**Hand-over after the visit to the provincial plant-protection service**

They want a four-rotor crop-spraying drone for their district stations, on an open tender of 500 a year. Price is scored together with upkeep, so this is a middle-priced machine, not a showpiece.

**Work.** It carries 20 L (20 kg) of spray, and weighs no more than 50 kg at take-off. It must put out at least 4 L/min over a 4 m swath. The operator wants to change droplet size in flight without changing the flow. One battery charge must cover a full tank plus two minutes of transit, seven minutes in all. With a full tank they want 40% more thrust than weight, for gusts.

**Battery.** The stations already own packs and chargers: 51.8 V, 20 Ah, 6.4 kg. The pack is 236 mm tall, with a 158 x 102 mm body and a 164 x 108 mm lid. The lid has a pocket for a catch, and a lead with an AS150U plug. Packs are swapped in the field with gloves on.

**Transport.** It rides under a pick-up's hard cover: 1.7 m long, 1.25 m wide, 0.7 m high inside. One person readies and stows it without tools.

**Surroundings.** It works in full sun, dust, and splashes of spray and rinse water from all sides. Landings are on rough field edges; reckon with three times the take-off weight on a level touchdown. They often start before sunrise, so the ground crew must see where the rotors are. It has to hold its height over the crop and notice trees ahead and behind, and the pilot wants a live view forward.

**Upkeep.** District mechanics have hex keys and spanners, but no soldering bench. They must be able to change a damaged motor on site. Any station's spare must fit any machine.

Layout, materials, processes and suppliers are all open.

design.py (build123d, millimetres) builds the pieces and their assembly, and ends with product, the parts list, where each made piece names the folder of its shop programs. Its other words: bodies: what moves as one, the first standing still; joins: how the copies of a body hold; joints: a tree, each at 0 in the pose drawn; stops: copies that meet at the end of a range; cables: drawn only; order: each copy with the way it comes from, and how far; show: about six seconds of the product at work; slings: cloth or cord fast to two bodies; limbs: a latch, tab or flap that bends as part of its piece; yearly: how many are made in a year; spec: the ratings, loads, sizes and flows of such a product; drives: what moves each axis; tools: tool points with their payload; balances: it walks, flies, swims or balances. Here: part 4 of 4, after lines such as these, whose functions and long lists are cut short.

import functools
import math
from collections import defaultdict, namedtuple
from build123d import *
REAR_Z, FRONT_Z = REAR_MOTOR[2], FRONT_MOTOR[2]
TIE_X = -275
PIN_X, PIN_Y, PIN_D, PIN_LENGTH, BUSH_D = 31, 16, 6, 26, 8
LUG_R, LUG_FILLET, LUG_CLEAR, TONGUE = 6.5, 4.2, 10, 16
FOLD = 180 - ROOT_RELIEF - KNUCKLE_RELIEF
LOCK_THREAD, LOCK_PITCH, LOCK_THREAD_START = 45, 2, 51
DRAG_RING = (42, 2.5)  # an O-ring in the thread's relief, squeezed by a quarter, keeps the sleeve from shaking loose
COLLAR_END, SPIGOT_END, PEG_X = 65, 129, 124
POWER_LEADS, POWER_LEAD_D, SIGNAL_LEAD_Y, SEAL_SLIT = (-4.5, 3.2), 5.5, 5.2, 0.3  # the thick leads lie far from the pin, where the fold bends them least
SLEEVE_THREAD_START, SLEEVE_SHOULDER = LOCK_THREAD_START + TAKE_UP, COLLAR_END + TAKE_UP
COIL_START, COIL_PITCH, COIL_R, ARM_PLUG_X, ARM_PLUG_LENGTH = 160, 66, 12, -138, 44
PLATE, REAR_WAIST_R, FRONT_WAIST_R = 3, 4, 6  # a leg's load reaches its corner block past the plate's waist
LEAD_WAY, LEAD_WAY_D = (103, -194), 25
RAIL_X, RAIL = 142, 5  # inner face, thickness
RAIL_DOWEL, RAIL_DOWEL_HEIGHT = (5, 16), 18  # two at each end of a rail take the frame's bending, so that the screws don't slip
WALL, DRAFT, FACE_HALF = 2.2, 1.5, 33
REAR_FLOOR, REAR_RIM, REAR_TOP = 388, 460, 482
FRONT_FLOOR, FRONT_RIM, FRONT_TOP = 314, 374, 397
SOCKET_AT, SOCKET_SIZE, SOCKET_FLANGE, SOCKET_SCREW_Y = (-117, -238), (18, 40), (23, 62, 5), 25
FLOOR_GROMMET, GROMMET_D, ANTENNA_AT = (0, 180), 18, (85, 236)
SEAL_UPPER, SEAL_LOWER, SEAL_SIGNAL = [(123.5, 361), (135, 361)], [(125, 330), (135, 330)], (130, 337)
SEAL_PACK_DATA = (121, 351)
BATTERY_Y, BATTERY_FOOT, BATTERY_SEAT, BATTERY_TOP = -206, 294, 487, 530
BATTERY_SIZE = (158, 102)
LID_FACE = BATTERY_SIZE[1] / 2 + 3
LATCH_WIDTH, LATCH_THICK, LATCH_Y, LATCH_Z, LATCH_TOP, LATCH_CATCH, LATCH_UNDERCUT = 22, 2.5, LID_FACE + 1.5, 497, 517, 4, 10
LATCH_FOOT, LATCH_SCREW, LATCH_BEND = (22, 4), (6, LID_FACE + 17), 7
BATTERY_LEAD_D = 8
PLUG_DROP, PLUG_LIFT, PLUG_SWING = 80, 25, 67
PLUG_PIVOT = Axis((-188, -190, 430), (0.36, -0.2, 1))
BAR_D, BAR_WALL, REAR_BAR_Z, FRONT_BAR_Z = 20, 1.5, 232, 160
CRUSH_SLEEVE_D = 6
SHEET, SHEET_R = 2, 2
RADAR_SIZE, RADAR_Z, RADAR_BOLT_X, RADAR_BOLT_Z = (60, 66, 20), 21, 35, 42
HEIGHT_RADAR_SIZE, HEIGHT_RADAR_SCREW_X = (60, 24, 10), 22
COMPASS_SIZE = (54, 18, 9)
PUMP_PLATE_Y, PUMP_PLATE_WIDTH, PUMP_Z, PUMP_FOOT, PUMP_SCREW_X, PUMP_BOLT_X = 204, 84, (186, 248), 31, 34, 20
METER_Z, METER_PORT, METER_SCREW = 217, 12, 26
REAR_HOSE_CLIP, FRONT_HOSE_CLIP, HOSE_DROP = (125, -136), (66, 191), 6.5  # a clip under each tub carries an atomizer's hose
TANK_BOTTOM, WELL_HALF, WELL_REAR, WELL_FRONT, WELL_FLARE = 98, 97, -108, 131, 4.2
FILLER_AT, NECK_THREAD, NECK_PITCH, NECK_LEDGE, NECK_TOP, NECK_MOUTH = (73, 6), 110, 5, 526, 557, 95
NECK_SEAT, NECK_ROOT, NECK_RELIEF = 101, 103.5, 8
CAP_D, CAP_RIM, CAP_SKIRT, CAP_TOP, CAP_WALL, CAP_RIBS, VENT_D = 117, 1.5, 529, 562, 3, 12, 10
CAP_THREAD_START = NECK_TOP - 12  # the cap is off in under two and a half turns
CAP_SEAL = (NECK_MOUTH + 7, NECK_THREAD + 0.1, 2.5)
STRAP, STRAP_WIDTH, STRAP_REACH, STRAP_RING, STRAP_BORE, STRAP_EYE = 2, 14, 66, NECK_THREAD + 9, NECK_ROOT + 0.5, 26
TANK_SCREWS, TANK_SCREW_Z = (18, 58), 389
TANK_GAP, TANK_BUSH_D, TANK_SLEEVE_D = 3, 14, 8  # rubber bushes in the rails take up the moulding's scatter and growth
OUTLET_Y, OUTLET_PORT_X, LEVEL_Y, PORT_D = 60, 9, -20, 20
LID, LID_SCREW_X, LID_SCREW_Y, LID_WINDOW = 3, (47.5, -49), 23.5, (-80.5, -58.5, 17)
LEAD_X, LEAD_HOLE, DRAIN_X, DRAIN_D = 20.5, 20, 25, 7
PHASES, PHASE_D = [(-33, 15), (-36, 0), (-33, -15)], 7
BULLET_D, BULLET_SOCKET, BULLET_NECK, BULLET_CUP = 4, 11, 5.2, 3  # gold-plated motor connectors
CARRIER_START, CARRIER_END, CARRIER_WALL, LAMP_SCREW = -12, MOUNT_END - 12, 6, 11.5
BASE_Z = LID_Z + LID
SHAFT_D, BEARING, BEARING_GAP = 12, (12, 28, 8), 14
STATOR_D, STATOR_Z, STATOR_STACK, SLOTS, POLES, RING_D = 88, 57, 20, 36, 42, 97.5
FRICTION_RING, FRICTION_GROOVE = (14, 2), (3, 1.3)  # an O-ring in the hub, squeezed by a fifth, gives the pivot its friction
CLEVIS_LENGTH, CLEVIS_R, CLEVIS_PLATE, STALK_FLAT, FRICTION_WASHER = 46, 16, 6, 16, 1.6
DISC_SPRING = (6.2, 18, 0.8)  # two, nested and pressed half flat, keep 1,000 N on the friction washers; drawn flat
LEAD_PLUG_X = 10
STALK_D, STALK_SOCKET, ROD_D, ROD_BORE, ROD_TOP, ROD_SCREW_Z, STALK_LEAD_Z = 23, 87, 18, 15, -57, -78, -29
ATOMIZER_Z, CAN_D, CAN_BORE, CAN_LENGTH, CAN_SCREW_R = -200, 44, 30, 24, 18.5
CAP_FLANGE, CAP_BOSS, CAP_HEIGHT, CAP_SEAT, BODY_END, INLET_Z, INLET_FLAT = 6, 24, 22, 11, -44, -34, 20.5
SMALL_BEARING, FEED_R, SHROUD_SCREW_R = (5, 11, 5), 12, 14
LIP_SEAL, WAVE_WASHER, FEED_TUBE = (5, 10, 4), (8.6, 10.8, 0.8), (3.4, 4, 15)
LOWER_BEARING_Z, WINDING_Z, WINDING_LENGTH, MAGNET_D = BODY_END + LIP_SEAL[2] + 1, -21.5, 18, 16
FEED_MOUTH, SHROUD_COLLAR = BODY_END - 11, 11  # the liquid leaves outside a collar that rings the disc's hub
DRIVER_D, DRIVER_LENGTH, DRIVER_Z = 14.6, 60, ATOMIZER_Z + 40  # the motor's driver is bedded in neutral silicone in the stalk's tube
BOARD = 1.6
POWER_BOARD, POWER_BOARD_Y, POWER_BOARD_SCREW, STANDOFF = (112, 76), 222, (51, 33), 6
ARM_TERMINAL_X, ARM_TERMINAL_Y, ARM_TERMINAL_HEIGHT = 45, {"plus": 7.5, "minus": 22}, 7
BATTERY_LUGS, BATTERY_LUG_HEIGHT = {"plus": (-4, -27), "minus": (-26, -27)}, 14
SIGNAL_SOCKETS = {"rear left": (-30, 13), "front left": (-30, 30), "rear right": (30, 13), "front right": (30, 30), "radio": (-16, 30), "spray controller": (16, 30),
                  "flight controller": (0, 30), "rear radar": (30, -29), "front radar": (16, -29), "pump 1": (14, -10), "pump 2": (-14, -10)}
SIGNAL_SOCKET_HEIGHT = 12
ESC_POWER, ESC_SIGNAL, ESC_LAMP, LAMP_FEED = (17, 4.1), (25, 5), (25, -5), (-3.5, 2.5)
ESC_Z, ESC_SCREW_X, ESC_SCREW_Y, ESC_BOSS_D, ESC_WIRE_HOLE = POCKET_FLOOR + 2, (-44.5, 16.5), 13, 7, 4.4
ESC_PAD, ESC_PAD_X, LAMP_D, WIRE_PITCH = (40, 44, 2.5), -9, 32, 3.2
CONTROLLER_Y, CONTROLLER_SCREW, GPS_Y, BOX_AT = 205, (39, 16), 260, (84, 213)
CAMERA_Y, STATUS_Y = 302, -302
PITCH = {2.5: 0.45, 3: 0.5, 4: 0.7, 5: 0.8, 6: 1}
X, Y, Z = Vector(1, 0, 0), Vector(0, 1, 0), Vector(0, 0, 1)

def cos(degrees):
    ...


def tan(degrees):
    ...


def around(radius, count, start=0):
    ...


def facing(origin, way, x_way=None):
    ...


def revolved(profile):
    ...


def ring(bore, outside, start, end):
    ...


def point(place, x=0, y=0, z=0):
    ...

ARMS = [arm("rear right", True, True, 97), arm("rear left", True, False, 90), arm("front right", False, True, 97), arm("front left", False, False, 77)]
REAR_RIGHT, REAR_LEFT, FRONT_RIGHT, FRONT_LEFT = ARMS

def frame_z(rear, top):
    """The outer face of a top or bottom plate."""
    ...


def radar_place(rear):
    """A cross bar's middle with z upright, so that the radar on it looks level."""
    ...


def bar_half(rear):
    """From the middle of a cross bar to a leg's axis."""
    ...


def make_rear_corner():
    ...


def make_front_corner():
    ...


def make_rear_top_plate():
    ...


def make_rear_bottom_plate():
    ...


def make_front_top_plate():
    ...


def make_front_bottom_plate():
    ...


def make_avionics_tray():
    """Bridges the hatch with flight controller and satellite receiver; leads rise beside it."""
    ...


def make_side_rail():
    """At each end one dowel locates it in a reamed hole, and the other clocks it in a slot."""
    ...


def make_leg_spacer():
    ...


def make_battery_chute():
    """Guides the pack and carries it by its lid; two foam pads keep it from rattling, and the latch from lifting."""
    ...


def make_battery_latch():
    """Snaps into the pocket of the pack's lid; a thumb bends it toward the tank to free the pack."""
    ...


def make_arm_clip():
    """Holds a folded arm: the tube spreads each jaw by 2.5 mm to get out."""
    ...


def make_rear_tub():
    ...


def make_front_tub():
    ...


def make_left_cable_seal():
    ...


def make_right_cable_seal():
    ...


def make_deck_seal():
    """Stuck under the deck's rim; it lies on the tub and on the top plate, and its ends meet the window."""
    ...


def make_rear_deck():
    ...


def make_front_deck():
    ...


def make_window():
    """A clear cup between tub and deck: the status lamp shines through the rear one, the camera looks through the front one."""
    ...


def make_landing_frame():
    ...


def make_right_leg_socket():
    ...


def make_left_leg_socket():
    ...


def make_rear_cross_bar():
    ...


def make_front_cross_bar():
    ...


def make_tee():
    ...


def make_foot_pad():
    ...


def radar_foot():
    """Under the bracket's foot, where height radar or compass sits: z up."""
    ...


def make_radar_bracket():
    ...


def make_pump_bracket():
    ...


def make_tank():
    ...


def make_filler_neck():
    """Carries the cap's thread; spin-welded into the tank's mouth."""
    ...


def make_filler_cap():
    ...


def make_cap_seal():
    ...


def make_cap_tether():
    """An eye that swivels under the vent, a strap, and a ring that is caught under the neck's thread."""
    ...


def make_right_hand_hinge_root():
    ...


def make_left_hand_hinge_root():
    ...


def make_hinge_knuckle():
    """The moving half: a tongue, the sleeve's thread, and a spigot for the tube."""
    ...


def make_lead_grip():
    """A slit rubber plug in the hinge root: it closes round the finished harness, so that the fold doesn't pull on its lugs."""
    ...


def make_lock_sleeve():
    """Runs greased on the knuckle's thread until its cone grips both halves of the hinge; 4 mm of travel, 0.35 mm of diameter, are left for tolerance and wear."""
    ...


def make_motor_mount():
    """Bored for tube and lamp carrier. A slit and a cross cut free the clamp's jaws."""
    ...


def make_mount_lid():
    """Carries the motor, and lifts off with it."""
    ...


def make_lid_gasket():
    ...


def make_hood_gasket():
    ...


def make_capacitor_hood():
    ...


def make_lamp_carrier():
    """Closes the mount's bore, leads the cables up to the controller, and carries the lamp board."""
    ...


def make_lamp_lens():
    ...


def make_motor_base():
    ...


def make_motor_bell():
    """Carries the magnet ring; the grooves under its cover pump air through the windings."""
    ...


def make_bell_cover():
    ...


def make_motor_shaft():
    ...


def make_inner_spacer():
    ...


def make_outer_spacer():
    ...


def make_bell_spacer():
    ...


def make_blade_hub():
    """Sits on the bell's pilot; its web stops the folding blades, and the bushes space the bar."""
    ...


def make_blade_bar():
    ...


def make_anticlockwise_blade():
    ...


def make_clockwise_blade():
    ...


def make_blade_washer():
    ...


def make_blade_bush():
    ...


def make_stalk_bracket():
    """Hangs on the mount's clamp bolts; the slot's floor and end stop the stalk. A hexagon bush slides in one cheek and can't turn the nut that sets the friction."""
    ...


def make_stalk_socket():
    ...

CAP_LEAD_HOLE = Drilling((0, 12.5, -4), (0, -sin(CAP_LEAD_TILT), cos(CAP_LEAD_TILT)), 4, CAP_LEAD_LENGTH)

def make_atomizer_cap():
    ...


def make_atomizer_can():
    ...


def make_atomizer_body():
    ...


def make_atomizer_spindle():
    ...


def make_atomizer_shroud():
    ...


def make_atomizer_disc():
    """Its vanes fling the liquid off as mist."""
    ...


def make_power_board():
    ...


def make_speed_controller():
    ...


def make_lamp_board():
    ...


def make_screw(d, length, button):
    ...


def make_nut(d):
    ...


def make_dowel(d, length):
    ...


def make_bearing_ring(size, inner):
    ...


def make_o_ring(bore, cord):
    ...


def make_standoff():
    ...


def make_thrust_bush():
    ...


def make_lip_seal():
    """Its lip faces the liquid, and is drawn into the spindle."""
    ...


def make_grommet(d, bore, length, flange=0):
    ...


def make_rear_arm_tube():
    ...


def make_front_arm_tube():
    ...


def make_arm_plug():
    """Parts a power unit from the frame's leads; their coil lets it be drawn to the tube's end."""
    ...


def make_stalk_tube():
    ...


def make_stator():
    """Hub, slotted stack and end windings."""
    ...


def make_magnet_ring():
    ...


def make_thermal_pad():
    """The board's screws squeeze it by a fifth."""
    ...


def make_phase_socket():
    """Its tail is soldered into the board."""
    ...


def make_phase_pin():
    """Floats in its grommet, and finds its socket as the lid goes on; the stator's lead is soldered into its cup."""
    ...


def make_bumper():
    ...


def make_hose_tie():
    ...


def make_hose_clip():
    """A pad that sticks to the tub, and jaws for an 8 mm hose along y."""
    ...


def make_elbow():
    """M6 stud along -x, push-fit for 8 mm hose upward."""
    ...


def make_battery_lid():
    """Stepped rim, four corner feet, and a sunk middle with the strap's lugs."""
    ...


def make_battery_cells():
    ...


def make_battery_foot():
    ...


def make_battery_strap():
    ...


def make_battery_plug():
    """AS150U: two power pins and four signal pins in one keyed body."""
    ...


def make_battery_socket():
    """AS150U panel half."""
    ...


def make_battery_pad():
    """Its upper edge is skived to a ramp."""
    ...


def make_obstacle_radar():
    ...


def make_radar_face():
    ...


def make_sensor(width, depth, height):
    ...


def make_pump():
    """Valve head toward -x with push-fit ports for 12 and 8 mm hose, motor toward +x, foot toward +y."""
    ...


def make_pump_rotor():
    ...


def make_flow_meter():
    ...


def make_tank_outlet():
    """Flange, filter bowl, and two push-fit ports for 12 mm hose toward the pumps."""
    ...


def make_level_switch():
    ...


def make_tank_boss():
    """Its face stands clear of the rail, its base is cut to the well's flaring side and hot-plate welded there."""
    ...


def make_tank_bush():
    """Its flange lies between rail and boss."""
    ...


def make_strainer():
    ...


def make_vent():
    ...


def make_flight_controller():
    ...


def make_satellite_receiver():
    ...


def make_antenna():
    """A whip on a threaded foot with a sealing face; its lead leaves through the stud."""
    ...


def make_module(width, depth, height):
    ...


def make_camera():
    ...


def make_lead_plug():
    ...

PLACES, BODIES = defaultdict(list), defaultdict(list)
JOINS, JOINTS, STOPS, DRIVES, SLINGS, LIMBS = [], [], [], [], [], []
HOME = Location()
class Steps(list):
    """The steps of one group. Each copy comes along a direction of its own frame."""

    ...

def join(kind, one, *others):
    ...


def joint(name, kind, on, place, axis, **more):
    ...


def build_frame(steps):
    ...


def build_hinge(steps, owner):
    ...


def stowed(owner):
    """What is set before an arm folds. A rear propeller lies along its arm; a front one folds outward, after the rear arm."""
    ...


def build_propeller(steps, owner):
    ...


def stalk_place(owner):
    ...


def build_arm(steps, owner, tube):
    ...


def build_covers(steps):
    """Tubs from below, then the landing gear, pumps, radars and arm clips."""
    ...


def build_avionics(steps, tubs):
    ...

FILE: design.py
def build_tank(steps):
    vessel, filler = Steps(), Pos(*FILLER_AT, 0)
    tank = vessel.put("Tank", HOME)
    bosses = [Pos(side * (RAIL_X - TANK_GAP), y, TANK_SCREW_Z) * Rot(0, 0, 90 - 90 * side) for y in TANK_SCREWS for side in (1, -1)]
    neck = vessel.put("Filler neck", filler)
    join("weld", tank, neck, vessel.put("Tank outlet", Pos(0, OUTLET_Y, TANK_BOTTOM), -Z, 20), vessel.put("Level switch", Pos(0, LEVEL_Y, TANK_BOTTOM), -Z, 50),
         *[vessel.put("Tank boss", place, X, 30) for place in bosses])
    bushes = steps.several("Tank bush", [place * facing((TANK_GAP, 0, 0), -X) for place in bosses], 10)
    for k, bush in enumerate(bushes):
        join("press", f"Side rail-{k % 2 + 1}", bush)
    steps.group("tank", vessel, Z, 420)
    steps.several("Tank sleeve", [place * facing((0, 0, 0), X) for place in bosses], 12)
    steps.several("Screw M5x16", [place * facing((TANK_GAP + RAIL, 0, 0), X) for place in bosses], 20)
    join("rests", steps.put("Strainer", filler * Pos(0, 0, NECK_TOP), travel=80), neck)
    closure = Steps()
    cap = closure.put("Filler cap", filler, body="filler cap")
    join("press", cap, closure.put("Cap seal", filler * Pos(0, 0, CAP_TOP - CAP_WALL - CAP_SEAL[2]), -Z, body="filler cap"))
    steps.group("filler cap", closure, Z, 45)
    # The tether's ring is stretched over the neck before the cap goes on, and its strap is bent aside meanwhile
    tether = steps.put("Cap tether", filler, in_place="opened")
    join("snap", cap, steps.put("Cap vent", filler * Pos(0, 0, CAP_TOP + 1 + STRAP), body="filler cap"))
    SLINGS.append([tether, "frame", "filler cap"])
    joint("filler cap", "screw", "frame", filler * Pos(0, 0, NECK_TOP), Z, pitch=NECK_PITCH, range=[0, 360 * 36 / NECK_PITCH], comes_out=True)


def build_battery(steps, latch):
    place = Pos(0, BATTERY_Y, 0)
    pack = steps.unit([(name, "battery") for name in ("Battery lid", "Battery cells", "Battery foot", "Battery strap")], place, travel=220)
    join("glue", pack[1], pack[0], pack[2])
    steps.put("Battery plug", PLUG_PLACE, -Z, body="plug")
    joint("battery", "slide", "frame", place * Pos(0, 0, BATTERY_SEAT), Z, range=[0, 200], comes_out=True, after={"battery latch": LATCH_BEND}, holds_by="hand")
    root = frame_z(True, True) + LATCH_FOOT[1] + 3
    LIMBS.append({"name": "battery latch", "of": latch, "box": [[-LATCH_WIDTH, LID_FACE - 10, root], [LATCH_WIDTH, LID_FACE + 20, LATCH_TOP + 1]],
                  "at": [0, BATTERY_Y + LATCH_Y + LATCH_THICK / 2, root], "axis": [-1, 0, 0], "range": [0, LATCH_BEND]})
    JOINTS.append({"name": "plug", "type": "turn-slide", "on": "battery", "moves": "plug", "at": PLUG_PIVOT.position, "axis": Z, "about": PLUG_PIVOT.direction,
                   "range": {"slide": [0, PLUG_DROP + PLUG_LIFT], "turn": [0, PLUG_SWING]}, "after": {"plug.slide": PLUG_DROP + PLUG_LIFT}, "slack": True})


PLUG_PLACE = (Pos(PLUG_PIVOT.position) * Location((0, 0, 0), PLUG_PIVOT.direction, -PLUG_SWING) * Pos(-PLUG_PIVOT.position)
              * Location((*SOCKET_AT, REAR_TOP + SOCKET_FLANGE[2] - PLUG_DROP), (0, 0, 90)))
ORDER = Steps()
battery_latch = build_frame(ORDER)
arm_tubes = [build_hinge(ORDER, owner) for owner in ARMS]
build_avionics(ORDER, build_covers(ORDER))
for owner, carbon_tube in zip(ARMS, arm_tubes):
    build_arm(ORDER, owner, carbon_tube)
build_tank(ORDER)
for owner in ARMS:
    build_propeller(ORDER, owner)
build_battery(ORDER, battery_latch)


def copies(name, piece):
    return [place * piece for place in PLACES[name]]


# ======================================================================================== Cables and hoses
def cable(d, finish, *runs, radius=None):
    """A lead round the corners of its runs, each (body, place, corners); its bends have that radius, where there is room."""
    bodies, corners = zip(*[(body, point(place, *corner)) for body, place, points in runs for corner in points])
    legs = [b - a for a, b in zip(corners, corners[1:])]
    reach = [0, *[(radius or 3.4 * d) * tan(a.get_angle(b) / 2) + 0.5 for a, b in zip(legs, legs[1:])], 0]
    room = [min(1, leg.length / (a + b + 1e-9)) for leg, a, b in zip(legs, reach, reach[1:])]
    through = [[bodies[0], corners[0], legs[0].normalized()]]
    for k in range(1, len(corners)):
        ends = [(-1, legs[k - 1]), (1, legs[k])] if k < len(legs) else [(0, legs[-1])]
        for s, leg in ends:
            at = corners[k] + leg.normalized() * (s * reach[k] * min(room[k - 1:k + 1]))
            if (at - through[-1][1]).length > 0.5:
                through.append([bodies[k], at, leg.normalized()])
    return {"d": d, "finish": finish, "through": through}


def on_frame(*corners, side=1):
    return "frame", HOME, [(side * x, y, z) for x, y, z in corners]


def lane(x, dz, hole, beyond=161):
    """Forward along the channel between tank and rail, under the tank's bosses, and straight through its hole in the cable seal."""
    return [(x, -92, 412 + dz), (x, 2, 365 + dz), (x, 66, 365 + dz), (hole[0], 134, hole[1]), (hole[0], beyond, hole[1])]


def signal_socket(name, height):
    """Down into a signal socket of the power board."""
    x, y = SIGNAL_SOCKETS[name]
    return [(x, POWER_BOARD_Y + y, height), (x, POWER_BOARD_Y + y, BOARD_TOP + SIGNAL_SOCKET_HEIGHT)]


def arm_leads(owner, d, finish, run, y, z, end):
    """One lead in two lengths: from the frame through the hinge to the arm's plug, with two coils of slack for the fold, and on to the speed controller."""
    body, z, thick = f"{owner.name} arm", -owner.side * z, d == POWER_LEAD_D
    pole, low = ((math.copysign(5.5, end[1]), 2), -3) if thick else ((0, -4), -9)
    coil = around(COIL_R / cos(45), 4, math.copysign(120, z) if thick else 0)
    entry = (-47, y, z) if owner.rear else (-42, -6 if thick else 1.5, z)
    inner = [("frame", owner.corner, [entry]), ("frame", owner.hinge, [(5, y, z), (PIN_X - 12, y, z)]),
             (body, owner.hinge, [(PIN_X + 12, y, z), (SPIGOT_END + 10, y, z), *[(COIL_START + k * COIL_PITCH / 4, *coil[k % 4]) for k in range(9)]]),
             (body, owner.mount, [(ARM_PLUG_X - ARM_PLUG_LENGTH / 2 - gap, *pole) for gap in (20, 0)])]
    outer = [(ARM_PLUG_X + ARM_PLUG_LENGTH / 2, *pole), (-50, end[1], low), (*end, low), (*end, ESC_Z)]
    return [cable(d, finish, *run, *inner), cable(d, finish, (body, owner.mount, outer))]


def arm_cables(owner):
    side, body, place = math.copysign(1, owner.mount.position.X), f"{owner.name} arm", owner.mount
    board, leads = ESC_Z, []
    for k, (name, pole, finish) in enumerate((("minus", 1, BLACK_LEAD), ("plus", -1, RED))):
        y, z, dz = POWER_BOARD_Y + ARM_TERMINAL_Y[name] * (-1 if owner.rear else 1), BOARD_TOP + ARM_TERMINAL_HEIGHT + 4, -POWER_LEADS[1] * pole
        if owner.rear:
            run = [(ARM_TERMINAL_X, y, z), (78 + 8 * k, y, z), (108 + 6 * k, 176 + 2 * k, 333), *lane(135, dz - 2, SEAL_LOWER[k])[::-1]]
        else:
            run = [(ARM_TERMINAL_X, y, z), (98 - 6 * k, y, z), (98, 182, FRONT_Z + dz)]
        leads += arm_leads(owner, POWER_LEAD_D, finish, [on_frame(*run, side=side)], POWER_LEADS[0], dz, (ESC_POWER[0], pole * ESC_POWER[1]))
    run = [(70, 205, 357), (104, 172, 339), *lane(135, 6, SEAL_SIGNAL, 159)[::-1]] if owner.rear else [(72, 215, 357), (102, 166, 350)]
    leads += arm_leads(owner, 3, BLACK_LEAD, [on_frame(*signal_socket(owner.name, 357)[::-1]), on_frame(*run, side=side)], SIGNAL_LEAD_Y, 0, ESC_SIGNAL)
    leads += [cable(4, BLACK_LEAD, (body, place, [(*at, BASE_Z), (*at, STATOR_Z - 3)])) for at in PHASES]
    for s, finish in ((-1, RED), (1, BLACK_LEAD)):
        x, y, z = ESC_LAMP[0] + s * WIRE_PITCH / 2, ESC_LAMP[1], LAMP_FEED[1] + s * WIRE_PITCH / 2
        leads.append(cable(1.4, finish, (body, place, [(x, y, board), (x, y, z), (CARRIER_END, LAMP_FEED[0], z)])))
    return leads


def atomizer_cables(owner):
    s, body, stalk, place = owner.side, f"{owner.name} arm", f"{owner.name} stalk", stalk_place(owner)
    hole = [Vector(CAP_LEAD_HOLE.at) + Vector(CAP_LEAD_HOLE.along) * t + Z * ATOMIZER_Z for t in (24, 0)]
    loop = [(DRAIN_X, 0, ESC_Z), (DRAIN_X, 0, -44), (60, -s * 30, -44), (88, -s * 8, -56), (66, s * 14, -56), (LEAD_PLUG_X + 30, s * 14, -58)]
    return [cable(5, BLACK_LEAD, (body, owner.mount, loop), radius=22),
            cable(3, BLACK_LEAD, (body, owner.mount, [(LEAD_PLUG_X - 30, s * 14, -58), (-30, s * 14, -58)]),
                  (stalk, place, [(32, 0, STALK_LEAD_Z), (-2, 0, STALK_LEAD_Z), (0, 0, DRIVER_Z + DRIVER_LENGTH)])),
            cable(3, BLACK_LEAD, (stalk, place, [(0, 0, DRIVER_Z), *map(tuple, hole)]))]


def hoses(owner, z):
    """Tank to pump, pump to flow meter, and meter to the atomizer on the other side."""
    side, s, y = math.copysign(1, owner.mount.position.X), owner.side, PUMP_PLATE_Y - SHEET / 2 - PUMP_FOOT
    meter, outlet = (PUMP_PLATE_Y + 15, METER_Z + side * METER_PORT), TANK_BOTTOM - 15
    inlet, barb = y - 13, y + 13
    elbow = (INLET_FLAT + 9, 0, ATOMIZER_Z + INLET_Z)
    under_front = [(FRONT_HOSE_CLIP[0], along, FRONT_FLOOR - HOSE_DROP) for along in (meter[0], 160)]
    under_rear = [(REAR_HOSE_CLIP[0], along, REAR_FLOOR - HOSE_DROP) for along in (-119, -247)]
    return [cable(12, BLACK_LEAD, on_frame((-OUTLET_PORT_X, OUTLET_Y + 34, outlet), (-OUTLET_PORT_X, 150, outlet), (-115, inlet, outlet + 10), (-115, inlet, z), (-72, inlet, z), side=side), radius=42),
            cable(8, BLACK_LEAD, on_frame((-72, barb, z), (-102, barb, z), (-102, *meter), (-32, *meter), side=side)),
            cable(8, HOSE, on_frame((32, *meter), (62, *meter), (66, meter[0] + 24, 265), *under_front, (122, 112, 312), (125, 60, 350), (125.5, 0, 351),
                                    *under_rear, (139, -247, 331), (205, -246, 358), side=side),
                  (f"{owner.name} arm", owner.mount, [(TIE_X - 35, s * 25.5, 0), (TIE_X + 40, s * 25.5, 0), (-140, s * 18, -35 + 15 * side), (-75, -s * 12, -85)]),
                  (f"{owner.name} stalk", stalk_place(owner), [(elbow[0] + 4, -s * 22, -95), (*elbow[:2], elbow[2] + 60), (*elbow[:2], elbow[2] + 12)]), radius=70)]


def battery_cables():
    leads = []
    for k, (name, pole, finish) in enumerate((("plus", 1, RED), ("minus", -1, BLACK_LEAD))):
        x, dz, lug = SOCKET_AT[0] - 4.2 * pole, 4.3 * pole, BATTERY_LUGS[name]
        y, way_x, across = BATTERY_Y + 4.1 * pole, -LEAD_WAY[0] - 4.2 * pole, 178 + 8.2 * k
        leads.append(cable(BATTERY_LEAD_D, BLACK_LEAD, ("battery", HOME, [(-BATTERY_SIZE[0] / 2 - 1.5, y, 516), (-135, y - 8, 528)]),
                           ("plug", HOME, [(-181, y - 42, 482)]), ("plug", PLUG_PLACE, [(0, 4.1 * pole, 40), (0, 4.1 * pole, 15)]), radius=60))
        leads.append(cable(BATTERY_LEAD_D, finish,
                           on_frame((x, SOCKET_AT[1] + SOCKET_SIZE[1] / 2, 470), (way_x, LEAD_WAY[1], 470), (way_x, LEAD_WAY[1], 406 + dz), (way_x + 7, -158, 406 + dz), (-108, -128, 406 + dz)),
                           on_frame(*lane(125.5, dz, SEAL_UPPER[k], 179), side=-1),
                           on_frame((-78, across, 353 + 6 * k), (lug[0] - 24, across, 352), (lug[0], POWER_BOARD_Y + lug[1], BOARD_TOP + BATTERY_LUG_HEIGHT + 5))))
    grommet, port = (-LEAD_WAY[0], LEAD_WAY[1] - 6.5), (CONTROLLER_Y - 8, frame_z(False, True) + 9.5)
    data = cable(3, BLACK_LEAD, on_frame((*SOCKET_AT, 464), (*SOCKET_AT, 453), (*grommet, 453), (*grommet, 400), (-101, -158, 400), (-116, -128, 399)),
                 on_frame(*lane(130.5, -9.5, SEAL_PACK_DATA, 165), side=-1), on_frame((-90, 167, 365), (-54, 167, 365), (-54, 184, 366), (-54, *port), (-34, *port)))
    return [*leads, data]


def avionics_cables():
    deck, (box_x, box_y) = frame_z(False, True), BOX_AT
    bar, nose, low, high, box_side = radar_place(True), radar_place(False), 357, deck + 9.5, box_x - 13

    def riser(x, y, end):
        """Up through the hatch, beside the tray, and across to a unit's side."""
        return [(x, y, low), (x, y, high), (end, y, high)]

    def under_floor(dx):
        return [(dx, FLOOR_GROMMET[1] - 3, 296), (dx, FLOOR_GROMMET[1] - 3, low + 5)]

    def to_radar(place, width):
        """From the unit under a bracket's foot to the radar above it."""
        return cable(3, BLACK_LEAD, ("frame", place * radar_foot(), [(width / 2, 0, -5), (52, 0, -5)]), ("frame", place, [(52, -24, 9), (RADAR_SIZE[0] / 2, -24, 9)]))

    return [cable(4, BLACK_LEAD, on_frame(*signal_socket("flight controller", low)[::-1], (0, CONTROLLER_Y, low), (0, CONTROLLER_Y, deck + PLATE))),
            cable(3, BLACK_LEAD, on_frame(*signal_socket("radio", low)[::-1], *riser(-54, box_y + 15, -box_side))),
            cable(3, BLACK_LEAD, on_frame(*signal_socket("spray controller", low)[::-1], *riser(54, box_y + 15, box_side))),
            cable(3, BLACK_LEAD, on_frame((-box_side, box_y - 7, high), (-34, box_y - 7, high))),
            cable(3, BLACK_LEAD, on_frame((0, GPS_Y - 21, high), (0, CONTROLLER_Y + 21, high))),
            cable(3, BLACK_LEAD, on_frame((-9.5, CAMERA_Y - 6, deck + 6), (-32, CAMERA_Y - 12, deck + 6), (-box_x, 250, deck + 6), (-box_x, box_y + 22, deck + 6))),
            cable(3, BLACK_LEAD, on_frame((15, STATUS_Y, 455), (30, STATUS_Y + 2, 455), (87, -268, 457), (87.5, -232, 460), (*LEAD_WAY, 463), (*LEAD_WAY, 410), (98, -160, 410), (108, -130, 410),
                                          *lane(125.5, 5, SEAL_UPPER[1], 163), (100, 168, 363), *riser(54, CONTROLLER_Y - 8, 34))),
            cable(3, BLACK_LEAD, ("frame", bar, [(RADAR_SIZE[0] / 2, -22, 21), (bar_half(True) - 21, -8, 21)]),
                  on_frame((106, -275, 330), (88, -262, 382), (92, -150, 384), (112, -114, 384), *lane(125.5, -3, SEAL_UPPER[0], 163), (60, 172, 360), *signal_socket("rear radar", 360))),
            cable(3, BLACK_LEAD, ("frame", nose, [(-RADAR_SIZE[0] / 2, -22, 21), (-50, -22, 21), (-50, 14, 30)]),
                  on_frame((-3, 236, 285), (-3, 196, 285), (0, FLOOR_GROMMET[1] + 2.5, 296), (0, FLOOR_GROMMET[1] + 2.5, low), *signal_socket("front radar", low + 5))),
            to_radar(bar, HEIGHT_RADAR_SIZE[0]), to_radar(nose, COMPASS_SIZE[0]),
            *[cable(2, BLACK_LEAD, on_frame((s * ANTENNA_AT[0], ANTENNA_AT[1], FRONT_FLOOR + 11), (s * ANTENNA_AT[0], ANTENNA_AT[1], 365), (-60, y, 365), (-60, y, deck + 5), (-box_side, y, deck + 5)))
              for s, y in ((1, box_y + 19), (-1, box_y + 10))],
            *[cable(4, BLACK_LEAD, on_frame((side * 60, 158, z), (side * 78, 158, z), (side * 78, 170, 284), (side * 4, 180, 284), (side * 4, 180, low + 2), *signal_socket(name, low + 4)))
              for name, side, z in (("pump 1", 1, PUMP_Z[0]), ("pump 2", -1, PUMP_Z[1]))],
            cable(2.5, BLACK_LEAD, on_frame((14, PUMP_PLATE_Y + 15, METER_Z + 22), (14, PUMP_PLATE_Y + 15, 285), (2, 190, 285), *under_floor(2), *riser(56, box_y - 7, box_side))),
            cable(2.5, BLACK_LEAD, on_frame((9, LEVEL_Y, 90), (34, LEVEL_Y, 92), (34, 139, 92), (10, 139, 284), *under_floor(-2), *riser(56, box_y + 4, box_side)))]


RED, BLACK_LEAD, HOSE = "#b3261e plastic", "black rubber", "#dcdfc4 plastic"
BOARD_TOP = frame_z(False, False) + PLATE + STANDOFF + BOARD

# Supply rails
#   51.8 V (58.8 V full), 140 A in loaded hover: pack, AS150U plug and socket, two 16 mm2 leads, and 350 A terminals on the power board. The flight controller reads
#     the pack's charge through the plug's signal pins.
#     The pack's protection board switches it; pulling the plug isolates all. The radio's stop command disarms the controllers.
#   12 V, 1 A: the power board's step-down converter, for radars, compass, radio, camera and spray controller.
#   5 V, 1.5 A: the flight controller's power module, for satellite receiver and status lamp.
# Ring lugs under rubber caps and sealed plugs end the leads at the power board, and braid sleeves them through each hinge.
# These, the socket thermistors' short wires to the pack's data lead, and the cores within a sheathed lead, aren't drawn
# Drives and inputs
#   Rotor motors, 45 A in the windings in hover, 85 A peak: a speed controller in each mount, fed by two 6 mm2 leads from 85 A terminals through the arm's plug, commanded by CAN;
#     three phase leads on bullet plugs. A rotor lifts 105 N at 3,000 rpm and 4 N m, and 205 N at 4,200 rpm and 8 N m.
#     The controller holds 85 A by its shunt, trips at 110 A, and turns down when hot.
#     No encoders and no brakes: the controller reads the back voltage and brakes by the windings.
#   Arm lamps, 12 V 40 mA, and atomizers, 3.6 A: from that arm's speed controller. Feed, ground and speed pulse go to a driver in the stalk, and three phases on to the winding.
#   Pumps, 1.2 A with their own drivers: from fused sockets of the power board, commanded by CAN.
#   Flow meter and level switch: spray controller. Radars and compass: CAN. Camera and two antennas: radio. Radio, satellite receiver and socket thermistors: flight controller.
CABLES = [*battery_cables(), *[lead for owner in ARMS for lead in arm_cables(owner)], *atomizer_cables(REAR_RIGHT), *atomizer_cables(REAR_LEFT), *avionics_cables(),
          *hoses(REAR_RIGHT, PUMP_Z[0]), *hoses(REAR_LEFT, PUMP_Z[1])]


if __name__ == "__main__":
    assembly = Compound(children=[
        *copies("Side rail", make_side_rail()),  # Side rail
        *copies("Rear corner", make_rear_corner()),  # Rear corner
        *copies("Front corner", make_front_corner()),  # Front corner
        *copies("Rail dowel", make_dowel(*RAIL_DOWEL)),  # Rail dowel
        *copies("Rear bottom plate", make_rear_bottom_plate()),  # Rear bottom plate
        *copies("Front bottom plate", make_front_bottom_plate()),  # Front bottom plate
        *copies("Leg spacer", make_leg_spacer()),  # Leg spacer
        *copies("Rear top plate", make_rear_top_plate()),  # Rear top plate
        *copies("Front top plate", make_front_top_plate()),  # Front top plate
        *copies("Plate grommet", make_grommet(LEAD_WAY_D, 21, PLATE + 1, 1.5)),  # Plate grommet
        *copies("Battery chute", make_battery_chute()),  # Battery chute
        *copies("Battery pad", make_battery_pad()),  # Battery pad
        *copies("Battery latch", make_battery_latch()),  # Battery latch
        *copies("Right hand hinge root", make_right_hand_hinge_root()),  # Right hand hinge root
        *copies("Lead grip", make_lead_grip()),  # Lead grip
        *copies("Hinge knuckle", make_hinge_knuckle()),  # Hinge knuckle
        *copies("Hinge bush", revolved(ring(PIN_D + 0.04, BUSH_D, 0, TONGUE - 0.2))),  # Hinge bush
        *copies("Hinge pin", make_dowel(PIN_D, PIN_LENGTH)),  # Hinge pin
        *copies("Lock sleeve", make_lock_sleeve()),  # Lock sleeve
        *copies("Rear arm tube", make_rear_arm_tube()),  # Rear arm tube
        *copies("Drag ring", make_o_ring(*DRAG_RING)),  # Drag ring
        *copies("Arm plug", make_arm_plug()),  # Arm plug
        *copies("Hose tie", make_hose_tie()),  # Hose tie
        *copies("Left hand hinge root", make_left_hand_hinge_root()),  # Left hand hinge root
        *copies("Front arm tube", make_front_arm_tube()),  # Front arm tube
        *copies("Rear tub", make_rear_tub()),  # Rear tub
        *copies("Front tub", make_front_tub()),  # Front tub
        *copies("Floor grommet", make_grommet(GROMMET_D, 14, WALL + 1, 1.5)),  # Floor grommet
        *copies("Antenna", make_antenna()),  # Antenna
        *copies("Hose clip", make_hose_clip()),  # Hose clip
        *copies("Right cable seal", make_right_cable_seal()),  # Right cable seal
        *copies("Left cable seal", make_left_cable_seal()),  # Left cable seal
        *copies("Landing frame", make_landing_frame()),  # Landing frame
        *copies("Foot pad", make_foot_pad()),  # Foot pad
        *copies("Tee", make_tee()),  # Tee
        *copies("Right leg socket", make_right_leg_socket()),  # Right leg socket
        *copies("Left leg socket", make_left_leg_socket()),  # Left leg socket
        *copies("Rear cross bar", make_rear_cross_bar()),  # Rear cross bar
        *copies("Front cross bar", make_front_cross_bar()),  # Front cross bar
        *copies("Crush sleeve", revolved(ring(4.3, CRUSH_SLEEVE_D, -BAR_D, 0))),  # Crush sleeve
        *copies("Radar bracket", make_radar_bracket()),  # Radar bracket
        *copies("Height radar", make_sensor(*HEIGHT_RADAR_SIZE)),  # Height radar
        *copies("Compass", make_sensor(*COMPASS_SIZE)),  # Compass
        *copies("Obstacle radar", make_obstacle_radar()),  # Obstacle radar
        *copies("Radar face", make_radar_face()),  # Radar face
        *copies("Pump bracket", make_pump_bracket()),  # Pump bracket
        *copies("Flow meter", make_flow_meter()),  # Flow meter
        *copies("Pump", make_pump()),  # Pump
        *copies("Pump rotor", make_pump_rotor()),  # Pump rotor
        *copies("Arm clip", make_arm_clip()),  # Arm clip
        *copies("Board standoff", make_standoff()),  # Board standoff
        *copies("Power board", make_power_board()),  # Power board
        *copies("Avionics tray", make_avionics_tray()),  # Avionics tray
        *copies("Flight controller", make_flight_controller()),  # Flight controller
        *copies("Satellite receiver", make_satellite_receiver()),  # Satellite receiver
        *copies("Camera", make_camera()),  # Camera
        *copies("Window", make_window()),  # Window
        *copies("Radio receiver", make_module(26, 44, 12)),  # Radio receiver
        *copies("Spray controller", make_module(26, 44, 14)),  # Spray controller
        *copies("Status lamp", make_module(30, 14, 22)),  # Status lamp
        *copies("Rear deck", make_rear_deck()),  # Rear deck
        *copies("Battery socket", make_battery_socket()),  # Battery socket
        *copies("Socket thermistor", make_module(6, 8, 3)),  # Socket thermistor
        *copies("Front deck", make_front_deck()),  # Front deck
        *copies("Deck seal", make_deck_seal()),  # Deck seal
        *copies("Motor mount", make_motor_mount()),  # Motor mount
        *copies("Lamp carrier", make_lamp_carrier()),  # Lamp carrier
        *copies("Lamp board", make_lamp_board()),  # Lamp board
        *copies("Drain grommet", make_grommet(DRAIN_D, 5.2, 7.5, 1.5)),  # Drain grommet
        *copies("Lamp lens", make_lamp_lens()),  # Lamp lens
        *copies("Thermal pad", make_thermal_pad()),  # Thermal pad
        *copies("Speed controller", make_speed_controller()),  # Speed controller
        *copies("Phase socket", make_phase_socket()),  # Phase socket
        *copies("Lid gasket", make_lid_gasket()),  # Lid gasket
        *copies("Hood gasket", make_hood_gasket()),  # Hood gasket
        *copies("Capacitor hood", make_capacitor_hood()),  # Capacitor hood
        *copies("Motor base", make_motor_base()),  # Motor base
        *copies("Motor bearing outer", make_bearing_ring(BEARING, False)),  # Motor bearing outer
        *copies("Motor bearing inner", make_bearing_ring(BEARING, True)),  # Motor bearing inner
        *copies("Outer spacer", make_outer_spacer()),  # Outer spacer
        *copies("Inner spacer", make_inner_spacer()),  # Inner spacer
        *copies("Motor shaft", make_motor_shaft()),  # Motor shaft
        *copies("Mount lid", make_mount_lid()),  # Mount lid
        *copies("Lead grommet", make_grommet(PHASE_D, BULLET_NECK - 0.2, LID, 1.5)),  # Lead grommet
        *copies("Phase pin", make_phase_pin()),  # Phase pin
        *copies("Motor stator", make_stator()),  # Motor stator
        *copies("Bell spacer", make_bell_spacer()),  # Bell spacer
        *copies("Motor bell", make_motor_bell()),  # Motor bell
        *copies("Magnet ring", make_magnet_ring()),  # Magnet ring
        *copies("Bell washer", revolved(ring(6.4, 18, 0, 1.6))),  # Bell washer
        *copies("Bell cover", make_bell_cover()),  # Bell cover

        *copies("Blade hub", make_blade_hub()),  # Blade hub
        *copies("Stalk bracket", make_stalk_bracket()),  # Stalk bracket
        *copies("Atomizer body", make_atomizer_body()),  # Atomizer body
        *copies("Atomizer bearing outer", make_bearing_ring(SMALL_BEARING, False)),  # Atomizer bearing outer
        *copies("Atomizer bearing inner", make_bearing_ring(SMALL_BEARING, True)),  # Atomizer bearing inner
        *copies("Atomizer spindle", make_atomizer_spindle()),  # Atomizer spindle
        *copies("Atomizer seal", make_lip_seal()),  # Atomizer seal
        *copies("Feed tube", revolved(ring(FEED_TUBE[0], FEED_TUBE[1] - 0.04, 0, FEED_TUBE[2]))),  # Feed tube
        *copies("Atomizer magnet", revolved(ring(7.04, MAGNET_D, 0, WINDING_LENGTH))),  # Atomizer magnet
        *copies("Wave washer", revolved(ring(*WAVE_WASHER[:2], 0, WAVE_WASHER[2]))),  # Wave washer
        *copies("Atomizer can", make_atomizer_can()),  # Atomizer can
        *copies("Atomizer stator", revolved(ring(MAGNET_D + 1, CAN_BORE - 0.04, 0, WINDING_LENGTH))),  # Atomizer stator
        *copies("Atomizer cap", make_atomizer_cap()),  # Atomizer cap
        *copies("Lead sleeve", make_grommet(4, 3.1, 17)),  # Lead sleeve
        *copies("Atomizer shroud", make_atomizer_shroud()),  # Atomizer shroud
        *copies("Atomizer disc", make_atomizer_disc()),  # Atomizer disc
        *copies("Hose elbow", make_elbow()),  # Hose elbow
        *copies("Stalk tube", make_stalk_tube()),  # Stalk tube
        *copies("Atomizer driver", make_dowel(DRIVER_D, DRIVER_LENGTH)),  # Atomizer driver
        *copies("Stalk socket", make_stalk_socket()),  # Stalk socket
        *copies("Stalk grommet", make_grommet(9, 3, 4.5, 1)),  # Stalk grommet
        *copies("Friction washer", revolved(ring(6.4, 12, 0, FRICTION_WASHER))),  # Friction washer
        *copies("Thrust bush", make_thrust_bush()),  # Thrust bush
        *copies("Disc spring", revolved(ring(*DISC_SPRING[:2], 0, DISC_SPRING[2]))),  # Disc spring
        *copies("Lead plug", make_lead_plug()),  # Lead plug
        *copies("Arm bumper", make_bumper()),  # Arm bumper
        *copies("Tank", make_tank()),  # Tank
        *copies("Filler neck", make_filler_neck()),  # Filler neck
        *copies("Tank outlet", make_tank_outlet()),  # Tank outlet
        *copies("Level switch", make_level_switch()),  # Level switch
        *copies("Tank boss", make_tank_boss()),  # Tank boss
        *copies("Tank bush", make_tank_bush()),  # Tank bush
        *copies("Tank sleeve", revolved(ring(5.3, TANK_SLEEVE_D, 0, TANK_GAP + RAIL))),  # Tank sleeve
        *copies("Strainer", make_strainer()),  # Strainer
        *copies("Filler cap", make_filler_cap()),  # Filler cap
        *copies("Cap seal", make_cap_seal()),  # Cap seal
        *copies("Cap tether", make_cap_tether()),  # Cap tether
        *copies("Cap vent", make_vent()),  # Cap vent
        *copies("Blade bush", make_blade_bush()),  # Blade bush
        *copies("Friction ring", make_o_ring(*FRICTION_RING)),  # Friction ring
        *copies("Blade washer", make_blade_washer()),  # Blade washer
        *copies("Clockwise blade", make_clockwise_blade()),  # Clockwise blade
        *copies("Blade bar", make_blade_bar()),  # Blade bar
        *copies("Anticlockwise blade", make_anticlockwise_blade()),  # Anticlockwise blade
        *copies("Battery lid", make_battery_lid()),  # Battery lid
        *copies("Battery cells", make_battery_cells()),  # Battery cells
        *copies("Battery foot", make_battery_foot()),  # Battery foot
        *copies("Battery strap", make_battery_strap()),  # Battery strap
        *copies("Battery plug", make_battery_plug()),  # Battery plug
        *copies("Black cap screw M4x35", make_screw(4, 35, False)),  # Black cap screw M4x35
        *copies("Black cap screw M4x40", make_screw(4, 40, False)),  # Black cap screw M4x40
        *copies("Black screw M3x4", make_screw(3, 4, True)),  # Black screw M3x4
        *copies("Cap screw M3x10", make_screw(3, 10, False)),  # Cap screw M3x10
        *copies("Cap screw M3x35", make_screw(3, 35, False)),  # Cap screw M3x35
        *copies("Cap screw M4x14", make_screw(4, 14, False)),  # Cap screw M4x14
        *copies("Cap screw M4x30", make_screw(4, 30, False)),  # Cap screw M4x30
        *copies("Cap screw M4x35", make_screw(4, 35, False)),  # Cap screw M4x35
        *copies("Cap screw M4x40", make_screw(4, 40, False)),  # Cap screw M4x40
        *copies("Cap screw M4x60", make_screw(4, 60, False)),  # Cap screw M4x60
        *copies("Cap screw M6x30", make_screw(6, 30, False)),  # Cap screw M6x30
        *copies("Cap screw M6x60", make_screw(6, 60, False)),  # Cap screw M6x60
        *copies("Lock nut M3", make_nut(3)),  # Lock nut M3
        *copies("Lock nut M4", make_nut(4)),  # Lock nut M4
        *copies("Lock nut M6", make_nut(6)),  # Lock nut M6
        *copies("Screw M2.5x5", make_screw(2.5, 5, True)),  # Screw M2.5x5
        *copies("Screw M2.5x8", make_screw(2.5, 8, True)),  # Screw M2.5x8
        *copies("Screw M3x10", make_screw(3, 10, True)),  # Screw M3x10
        *copies("Screw M3x12", make_screw(3, 12, True)),  # Screw M3x12
        *copies("Screw M3x14", make_screw(3, 14, True)),  # Screw M3x14
        *copies("Screw M3x5", make_screw(3, 5, True)),  # Screw M3x5
        *copies("Screw M3x6", make_screw(3, 6, True)),  # Screw M3x6
        *copies("Screw M3x8", make_screw(3, 8, True)),  # Screw M3x8
        *copies("Screw M4x10", make_screw(4, 10, True)),  # Screw M4x10
        *copies("Screw M4x12", make_screw(4, 12, True)),  # Screw M4x12
        *copies("Screw M4x6", make_screw(4, 6, True)),  # Screw M4x6
        *copies("Screw M4x8", make_screw(4, 8, True)),  # Screw M4x8
        *copies("Screw M5x12", make_screw(5, 12, True)),  # Screw M5x12
        *copies("Screw M5x16", make_screw(5, 16, True)),  # Screw M5x16
        *copies("Screw M6x12", make_screw(6, 12, True)),  # Screw M6x12
    ])


# ======================================================================================== Product
ANODISED, BLACK, DECK_GREY, BLADE_GREY, PACK_GREY = "#17181a anodised", "#1a1b1d plastic", "#5b656c plastic", "#43464b plastic", "#c9d2e2 plastic"
BLACK_A2 = "#232426 paint"  # black-coated stainless steel
ALLOY, EXTRUDED, NYLON, STAINLESS = "aluminium 6061-T6", "aluminium 6063-T6", "PA6-GF30", "stainless steel 303"


def made(material, finish, *names, **more):
    return {name: {"folder": name.lower().replace(" ", "_"), "material": material, "finish": finish, **more} for name in names}


def bought(name, finish, grams, material="plastic", **more):
    return {"bought": name, "finish": finish, "grams": grams, "material": material, **more}


def thread(male, d, start, end, pitch=None):
    return {"male": male, "d": d, "pitch": pitch or PITCH[d], "from": start, "to": end}


MOTOR_KIT = "frameless outrunner motor kit 8820, 100 rpm/V, 58.8 V 85 A peak"
ATOMIZER_KIT = "frameless inrunner motor kit 3018, 58.8 V 160 W"
PACK = "smart lithium battery 14S 51.8 V 20 Ah with fuse, protection board, thermistor, latch pocket and AS150U lead"
PUMP = "diaphragm pump 2.5 L/min with brushless motor 58.8 V 60 W, driver, anti-drip valve and push-fit ports"
RADAR = "obstacle radar 24 GHz 12 V 2 W"
SENSOR_THREADS = [thread(False, 3, (x, 0, 0), (x, 0, -7)) for x in (HEIGHT_RADAR_SCREW_X, -HEIGHT_RADAR_SCREW_X)]

PIECES = {
    **made(ALLOY, ANODISED, "Rear corner", "Front corner", "Rear top plate", "Rear bottom plate", "Front top plate", "Front bottom plate", "Side rail", "Avionics tray",
           "Right leg socket", "Left leg socket", "Mount lid", "Motor base", "Motor bell", "Bell cover", "Blade hub", "Blade bar", "Stalk socket", "Atomizer cap", "Atomizer body"),
    **made(ALLOY, "aluminium", "Inner spacer", "Outer spacer", "Bell spacer", "Atomizer can"),
    **made(EXTRUDED, ANODISED, "Leg spacer", "Landing frame", "Rear cross bar", "Front cross bar", "Motor mount", "Stalk bracket"),
    **made("aluminium 5052-H32", ANODISED, "Radar bracket", "Pump bracket"),
    **made("aluminium 7075-T6", ANODISED, "Hinge knuckle", threads=[thread(True, LOCK_THREAD, (LOCK_THREAD_START, 0, 0), (COLLAR_END, 0, 0), LOCK_PITCH)]),
    **made("aluminium 7075-T6", ANODISED, "Right hand hinge root", "Left hand hinge root"),
    **made(STAINLESS, "stainless steel", "Motor shaft", "Atomizer spindle", "Blade bush"),
    **made("ASA", BLACK, "Rear tub", "Front tub", "Capacitor hood"),
    **made("ASA", DECK_GREY, "Rear deck", "Front deck"),
    **made(NYLON, BLACK, "Battery chute", "Battery latch"),
    **made("aluminium A380", "#17181a paint", "Tee"),
    **made(ALLOY, ANODISED, "Lock sleeve", threads=[thread(False, LOCK_THREAD, (SLEEVE_THREAD_START, 0, 0), (SLEEVE_SHOULDER - 0.5, 0, 0), LOCK_PITCH)]),
    **made("PBT-GF30", BLADE_GREY, "Anticlockwise blade", "Clockwise blade"),
    **made("PC", "clear", "Window", "Lamp lens"),
    **made("TPU", BLACK, "Arm clip"),
    **made("rubber EPDM", "black rubber", "Foot pad", "Cap seal", "Cap tether", "Lead grip", "Hood gasket", "Left cable seal", "Right cable seal"),
    **made("foam", "black rubber", "Lid gasket"),  # closed-cell EPDM sponge
    **made("HDPE", "#eef0ea plastic", "Tank"),
    **made("HDPE", "#eef0ea plastic", "Filler neck", threads=[thread(True, NECK_THREAD, (0, 0, NECK_LEDGE + NECK_RELIEF), (0, 0, NECK_TOP), NECK_PITCH)]),
    **made("HDPE", BLACK, "Filler cap", threads=[thread(False, NECK_THREAD, (0, 0, CAP_THREAD_START), (0, 0, NECK_TOP), NECK_PITCH)]),
    **made("acetal (POM)", BLACK, "Lamp carrier", "Atomizer disc"),
    **made("acetal (POM)", "#2b3036 plastic", "Atomizer shroud"),
    **made("FR4", "green", "Power board", "Speed controller", "Lamp board"),
    **{name: {"bought": ("ISO4762 " if "cap" in name.lower() else "ISO7380 ") + name.split()[-1], "finish": BLACK_A2 if "Black" in name else "stainless steel"}
       for name in PLACES if "crew M" in name},
    **{name: {"bought": "ISO10511 " + name.split()[-1], "finish": "stainless steel"} for name in PLACES if name.startswith("Lock nut")},
    "Hinge pin": bought("hardened stainless dowel pin ISO8734 C1 6 x 26", "stainless steel", 5.7, "stainless steel 420"),
    "Rail dowel": {"bought": "ISO2338 {}x{}".format(*RAIL_DOWEL), "finish": "stainless steel"},
    "Drag ring": {"bought": "ORING {}x{}".format(*DRAG_RING)},
    "Friction washer": {"bought": "NYLON M6"},
    "Friction ring": {"bought": "ORING {}x{}".format(*FRICTION_RING)},
    "Motor bearing outer": {"bought": "BEARING 6001"},
    "Motor bearing inner": {"bought": "BEARING 6001"},
    "Atomizer bearing outer": {"bought": "BEARING 685"},
    "Atomizer bearing inner": {"bought": "BEARING 685"},
    "Hinge bush": bought("bronze plain bush 6 x 8 x 16", "bronze", 3, "phosphor bronze"),
    "Thrust bush": bought("aluminium hexagon spacer 13 across flats x 14, bore 6.2", "aluminium", 4.4, "aluminium"),
    "Disc spring": bought("stainless disc spring 18 x 6.2 x 0.8, 1.3 high when free", "stainless steel", 1.4, "stainless steel 304"),
    "Crush sleeve": bought("aluminium spacer sleeve 4.3 x 6 x 20", "aluminium", 0.7, "aluminium"),
    "Blade washer": bought("PTFE thrust washer 10.3 x 24 x 1", "#303030 plastic", 0.8, "PTFE"),
    "Bell washer": bought("large washer ISO7093 M6, stainless", "stainless steel", 2.8, "stainless steel 304"),
    "Board standoff": bought("hexagon spacer M3 x 6, male-female", "brass", 1.2, "brass C360",
                             threads=[thread(True, 3, (0, 0, 0), (0, 0, -4)), thread(False, 3, (0, 0, STANDOFF), (0, 0, 1))]),
    "Rear arm tube": bought("roll-wrapped carbon fibre tube 40 x 37, cut to 429 and drilled", "#2a2b2e plastic", 120, "carbon fibre"),
    "Front arm tube": bought("roll-wrapped carbon fibre tube 40 x 37, cut to 441 and drilled", "#2a2b2e plastic", 123, "carbon fibre"),
    "Stalk tube": bought("roll-wrapped carbon fibre tube 18 x 15, cut to length and drilled", "#1e1f21 plastic", 16, "carbon fibre"),
    "Motor stator": bought(MOTOR_KIT, "copper", 420, "copper"),
    "Magnet ring": bought(MOTOR_KIT, "steel", 165, "steel"),
    "Atomizer stator": bought(ATOMIZER_KIT, "copper", 54, "copper"),
    "Atomizer magnet": bought(ATOMIZER_KIT, "steel", 21, "steel"),
    "Atomizer driver": bought("potted sensorless three-phase driver 58.8 V 8 A with pulse input, loss 3 W at most, 14.6 x 60", BLACK, 16),
    "Atomizer seal": bought("FKM rotary lip seal 5 x 10 x 4 with stainless spring", "black rubber", 0.4, "rubber FKM"),
    "Wave washer": bought("stainless bearing preload wave washer 8.6 x 10.8, 0.8 high as fitted, 1.4 when free", "stainless steel", 0.1, "stainless steel 304"),
    "Feed tube": bought("stainless tube 4 x 3.4, cut to 15", "stainless steel", 0.4, "stainless steel 316"),
    "Thermal pad": bought("self-adhesive soft thermal gap pad 40 x 44 x 2.5, 6 W/mK", "#7f98b8 plastic", 11, "silicone"),
    "Phase socket": bought("gold-plated 4 mm bullet socket for boards, 90 A", "brass", 1.7, "brass C360"),
    "Phase pin": bought("gold-plated 4 mm bullet pin with collar and solder cup, 90 A", "brass", 2.2, "brass C360"),
    **{name: bought(f"rubber {size}", "black rubber", 0.3, "rubber EPDM") for name, size in (("Lead grommet", "grommet 7 x 5"), ("Drain grommet", "grommet 7 x 5.2"),
                                                                                                ("Stalk grommet", "grommet 9 x 3"), ("Lead sleeve", "cable sleeve 4 x 3.1"))},
    "Plate grommet": bought("rubber grommet 25 x 21", "black rubber", 1, "rubber EPDM"),
    "Floor grommet": bought("rubber grommet 18 x 14", "black rubber", 0.7, "rubber EPDM"),
    "Arm bumper": bought("rubber buffer 32 x 21 with M4 stud", "black rubber", 18, "rubber EPDM", threads=[thread(True, 4, (0, 0, 0), (0, 0, -4))]),
    "Hose tie": bought("double-loop cable tie clip, 40 mm tube to 8 mm hose", BLACK, 1.5, "PA6"),
    "Hose clip": bought("self-adhesive outdoor clip for 8 mm hose, pad 18 x 18", BLACK, 0.9, "PA6"),
    "Hose elbow": bought("push-fit elbow M6 with sealing washer, for 8 mm hose", "#3a3c38 plastic", 6, "PBT-GF30", threads=[thread(True, 6, (0, 0, 0), (-5.5, 0, 0))]),
    "Battery lid": bought(PACK, PACK_GREY, 450),
    "Battery cells": bought(PACK, "#c4c6b4 plastic", 5700),
    "Battery foot": bought(PACK, PACK_GREY, 160),
    "Battery strap": bought(PACK, "#a5a5a0 plastic", 30),
    "Battery plug": bought("AS150U plug 140 A, 280 A peak", "#e8952a plastic", 30),
    "Arm plug": bought("keyed in-line plug and socket, 2 poles 90 A and 4 signal poles", "#d9b21c plastic", 20),
    "Lead plug": bought("sealed in-line plug and socket, 3 poles, 5 A", BLACK, 9),
    "Battery socket": bought("AS150U panel socket 140 A, 280 A peak", BLACK, 28, "PA6"),
    "Socket thermistor": bought("potted thermistor 10 kohm with two wires, 6 x 8 x 3", BLACK, 0.3),
    "Battery pad": bought("self-adhesive foam pad 40 x 25 x 2 with a skived edge", "black rubber", 0.4, "foam"),
    "Obstacle radar": bought(RADAR, BLACK, 90),
    "Radar face": bought(RADAR, "#4d5354 plastic", 4),
    "Height radar": bought("terrain radar 24 GHz 12 V 2 W", BLACK, 40, threads=SENSOR_THREADS),
    "Compass": bought("potted CAN compass 12 V 0.3 W", BLACK, 14, threads=SENSOR_THREADS),
    "Antenna": bought("whip antenna 2.4 GHz with sealed M6 foot and coaxial lead", BLACK, 11, threads=[thread(True, 6, (0, 0, 0), (0, 0, -11))]),
    "Deck seal": bought("self-adhesive closed-cell EPDM sponge tape 3 x 1.5, cut to length", "black rubber", 1, "foam"),
    "Pump": bought(PUMP, BLACK, 230, "PA6-GF30", threads=[thread(False, 4, (x, PUMP_FOOT, 0), (x, PUMP_FOOT - 7, 0)) for x in (PUMP_SCREW_X, -PUMP_SCREW_X)]),
    "Pump rotor": bought(PUMP, "stainless steel", 90, "stainless steel 316"),
    "Flow meter": bought("two-channel flow meter 5 V 0.2 W with push-fit ports", BLACK, 50),
    "Tank outlet": bought("spin-weld tank outlet with screw-off filter bowl and two 12 mm push-fit ports", BLACK, 22, "HDPE"),
    "Level switch": bought("spin-weld float level switch 5 V", "#d8d8d0 plastic", 14, "HDPE"),
    "Tank boss": bought("weld-on boss 18 mm with blind M5 insert", "#eef0ea plastic", 8, "HDPE", threads=[thread(False, 5, (0, 0, 0), (-12, 0, 0))]),
    "Tank bush": bought("flanged rubber bush 8 x 14 x 7.5", "black rubber", 1.4, "rubber EPDM"),
    "Tank sleeve": bought("stainless spacer sleeve 5.3 x 8 x 8", "stainless steel", 1.8, "stainless steel 304"),
    "Strainer": bought("tank basket strainer 95 mm, 50 mesh", "#3c62a8 plastic", 25, "PP"),
    "Cap vent": bought("push-in tank breather valve 10 mm", BLACK, 3, "PP"),
    "Flight controller": bought("flight controller with damped inertial unit and power module, 58.8 V 8 W", "#2c2e33 paint", 120, "aluminium"),
    "Satellite receiver": bought("satellite receiver 5 V 0.5 W", BLACK, 30),
    "Radio receiver": bought("radio and video link 2.4 GHz, 12 V 3 W", "#26344a paint", 30, "aluminium"),
    "Spray controller": bought("spray controller and CAN hub, 12 V 1 W", BLACK, 25),
    "Camera": bought("pilot's camera 12 V 1 W", BLACK, 12),
    "Status lamp": bought("status lamp module 5 V 1 W", "#c9c9b0 plastic", 10),
}

ROTORS = {f"{owner.name} rotor": 1 for owner in ARMS}
SPRAYERS = {name: 2 for name in ("rear right atomizer", "rear left atomizer", "pump 1", "pump 2")}
TURNS = 3600
STOWED = stowed(FRONT_RIGHT) | stowed(FRONT_LEFT)

SHOW = [{"move": {"plug.slide": PLUG_DROP + PLUG_LIFT}, "seconds": 0.3}, {"move": {"plug.turn": PLUG_SWING}, "seconds": 0.3}, {"move": {"plug.slide": PLUG_DROP}, "seconds": 0.2},
        {"light": True, "move": {name: TURNS * speed for name, speed in (ROTORS | SPRAYERS).items()}, "seconds": 3.5, "steady": True},
        {"move": {name: value + (TURNS + 360) * (name in ROTORS) for name, value in STOWED.items() if "arm" not in name and "blade" not in name}, "seconds": 0.9},
        {"move": {name: value for name, value in STOWED.items() if "arm" in name or "blade" in name}, "seconds": 0.9},
        {"move": {f"{owner.name} arm": FOLD for owner in ARMS[2:]}, "seconds": 0.9}]

product = {
    "name": "Four-rotor 20 L crop-spraying drone",
    "yearly": 500,
    "pieces": PIECES,
    "bodies": dict(BODIES),
    "joins": JOINS,
    "joints": JOINTS,
    "stops": STOPS,
    "drives": DRIVES,
    "tools": [{"on": "Tank-1", "at": [0, 15, 300], "payload_kg": 20}],
    "balances": True,
    "slings": SLINGS,
    "limbs": LIMBS,
    "cables": CABLES,
    "order": ORDER,
    "show": SHOW,
    "spec": {"grams": 22000, "volts": 51.8, "watts": 6500, "size": [None, 1700, 590],  # 42 kg at take-off, less 20 L
             "loads": [{"on": "Motor mount-1", "newtons": 205, "way": [0, 0, 1]}],  # a rotor's full thrust
             "flows": [{"of": "water", "bar": 0.05, "in": [0, 15, 300], "out": [OUTLET_PORT_X, OUTLET_Y + 32, TANK_BOTTOM - 15], "bore": 6},
                       *[{"of": "water", "bar": 0.5, "bore": 3, "in": point(stalk_place(owner), INLET_FLAT + 9, 0, ATOMIZER_Z + INLET_Z + 14),
                          "out": point(stalk_place(owner), FEED_R, 0, ATOMIZER_Z + FEED_MOUTH + 1)} for owner in ARMS[:2]]]},
}
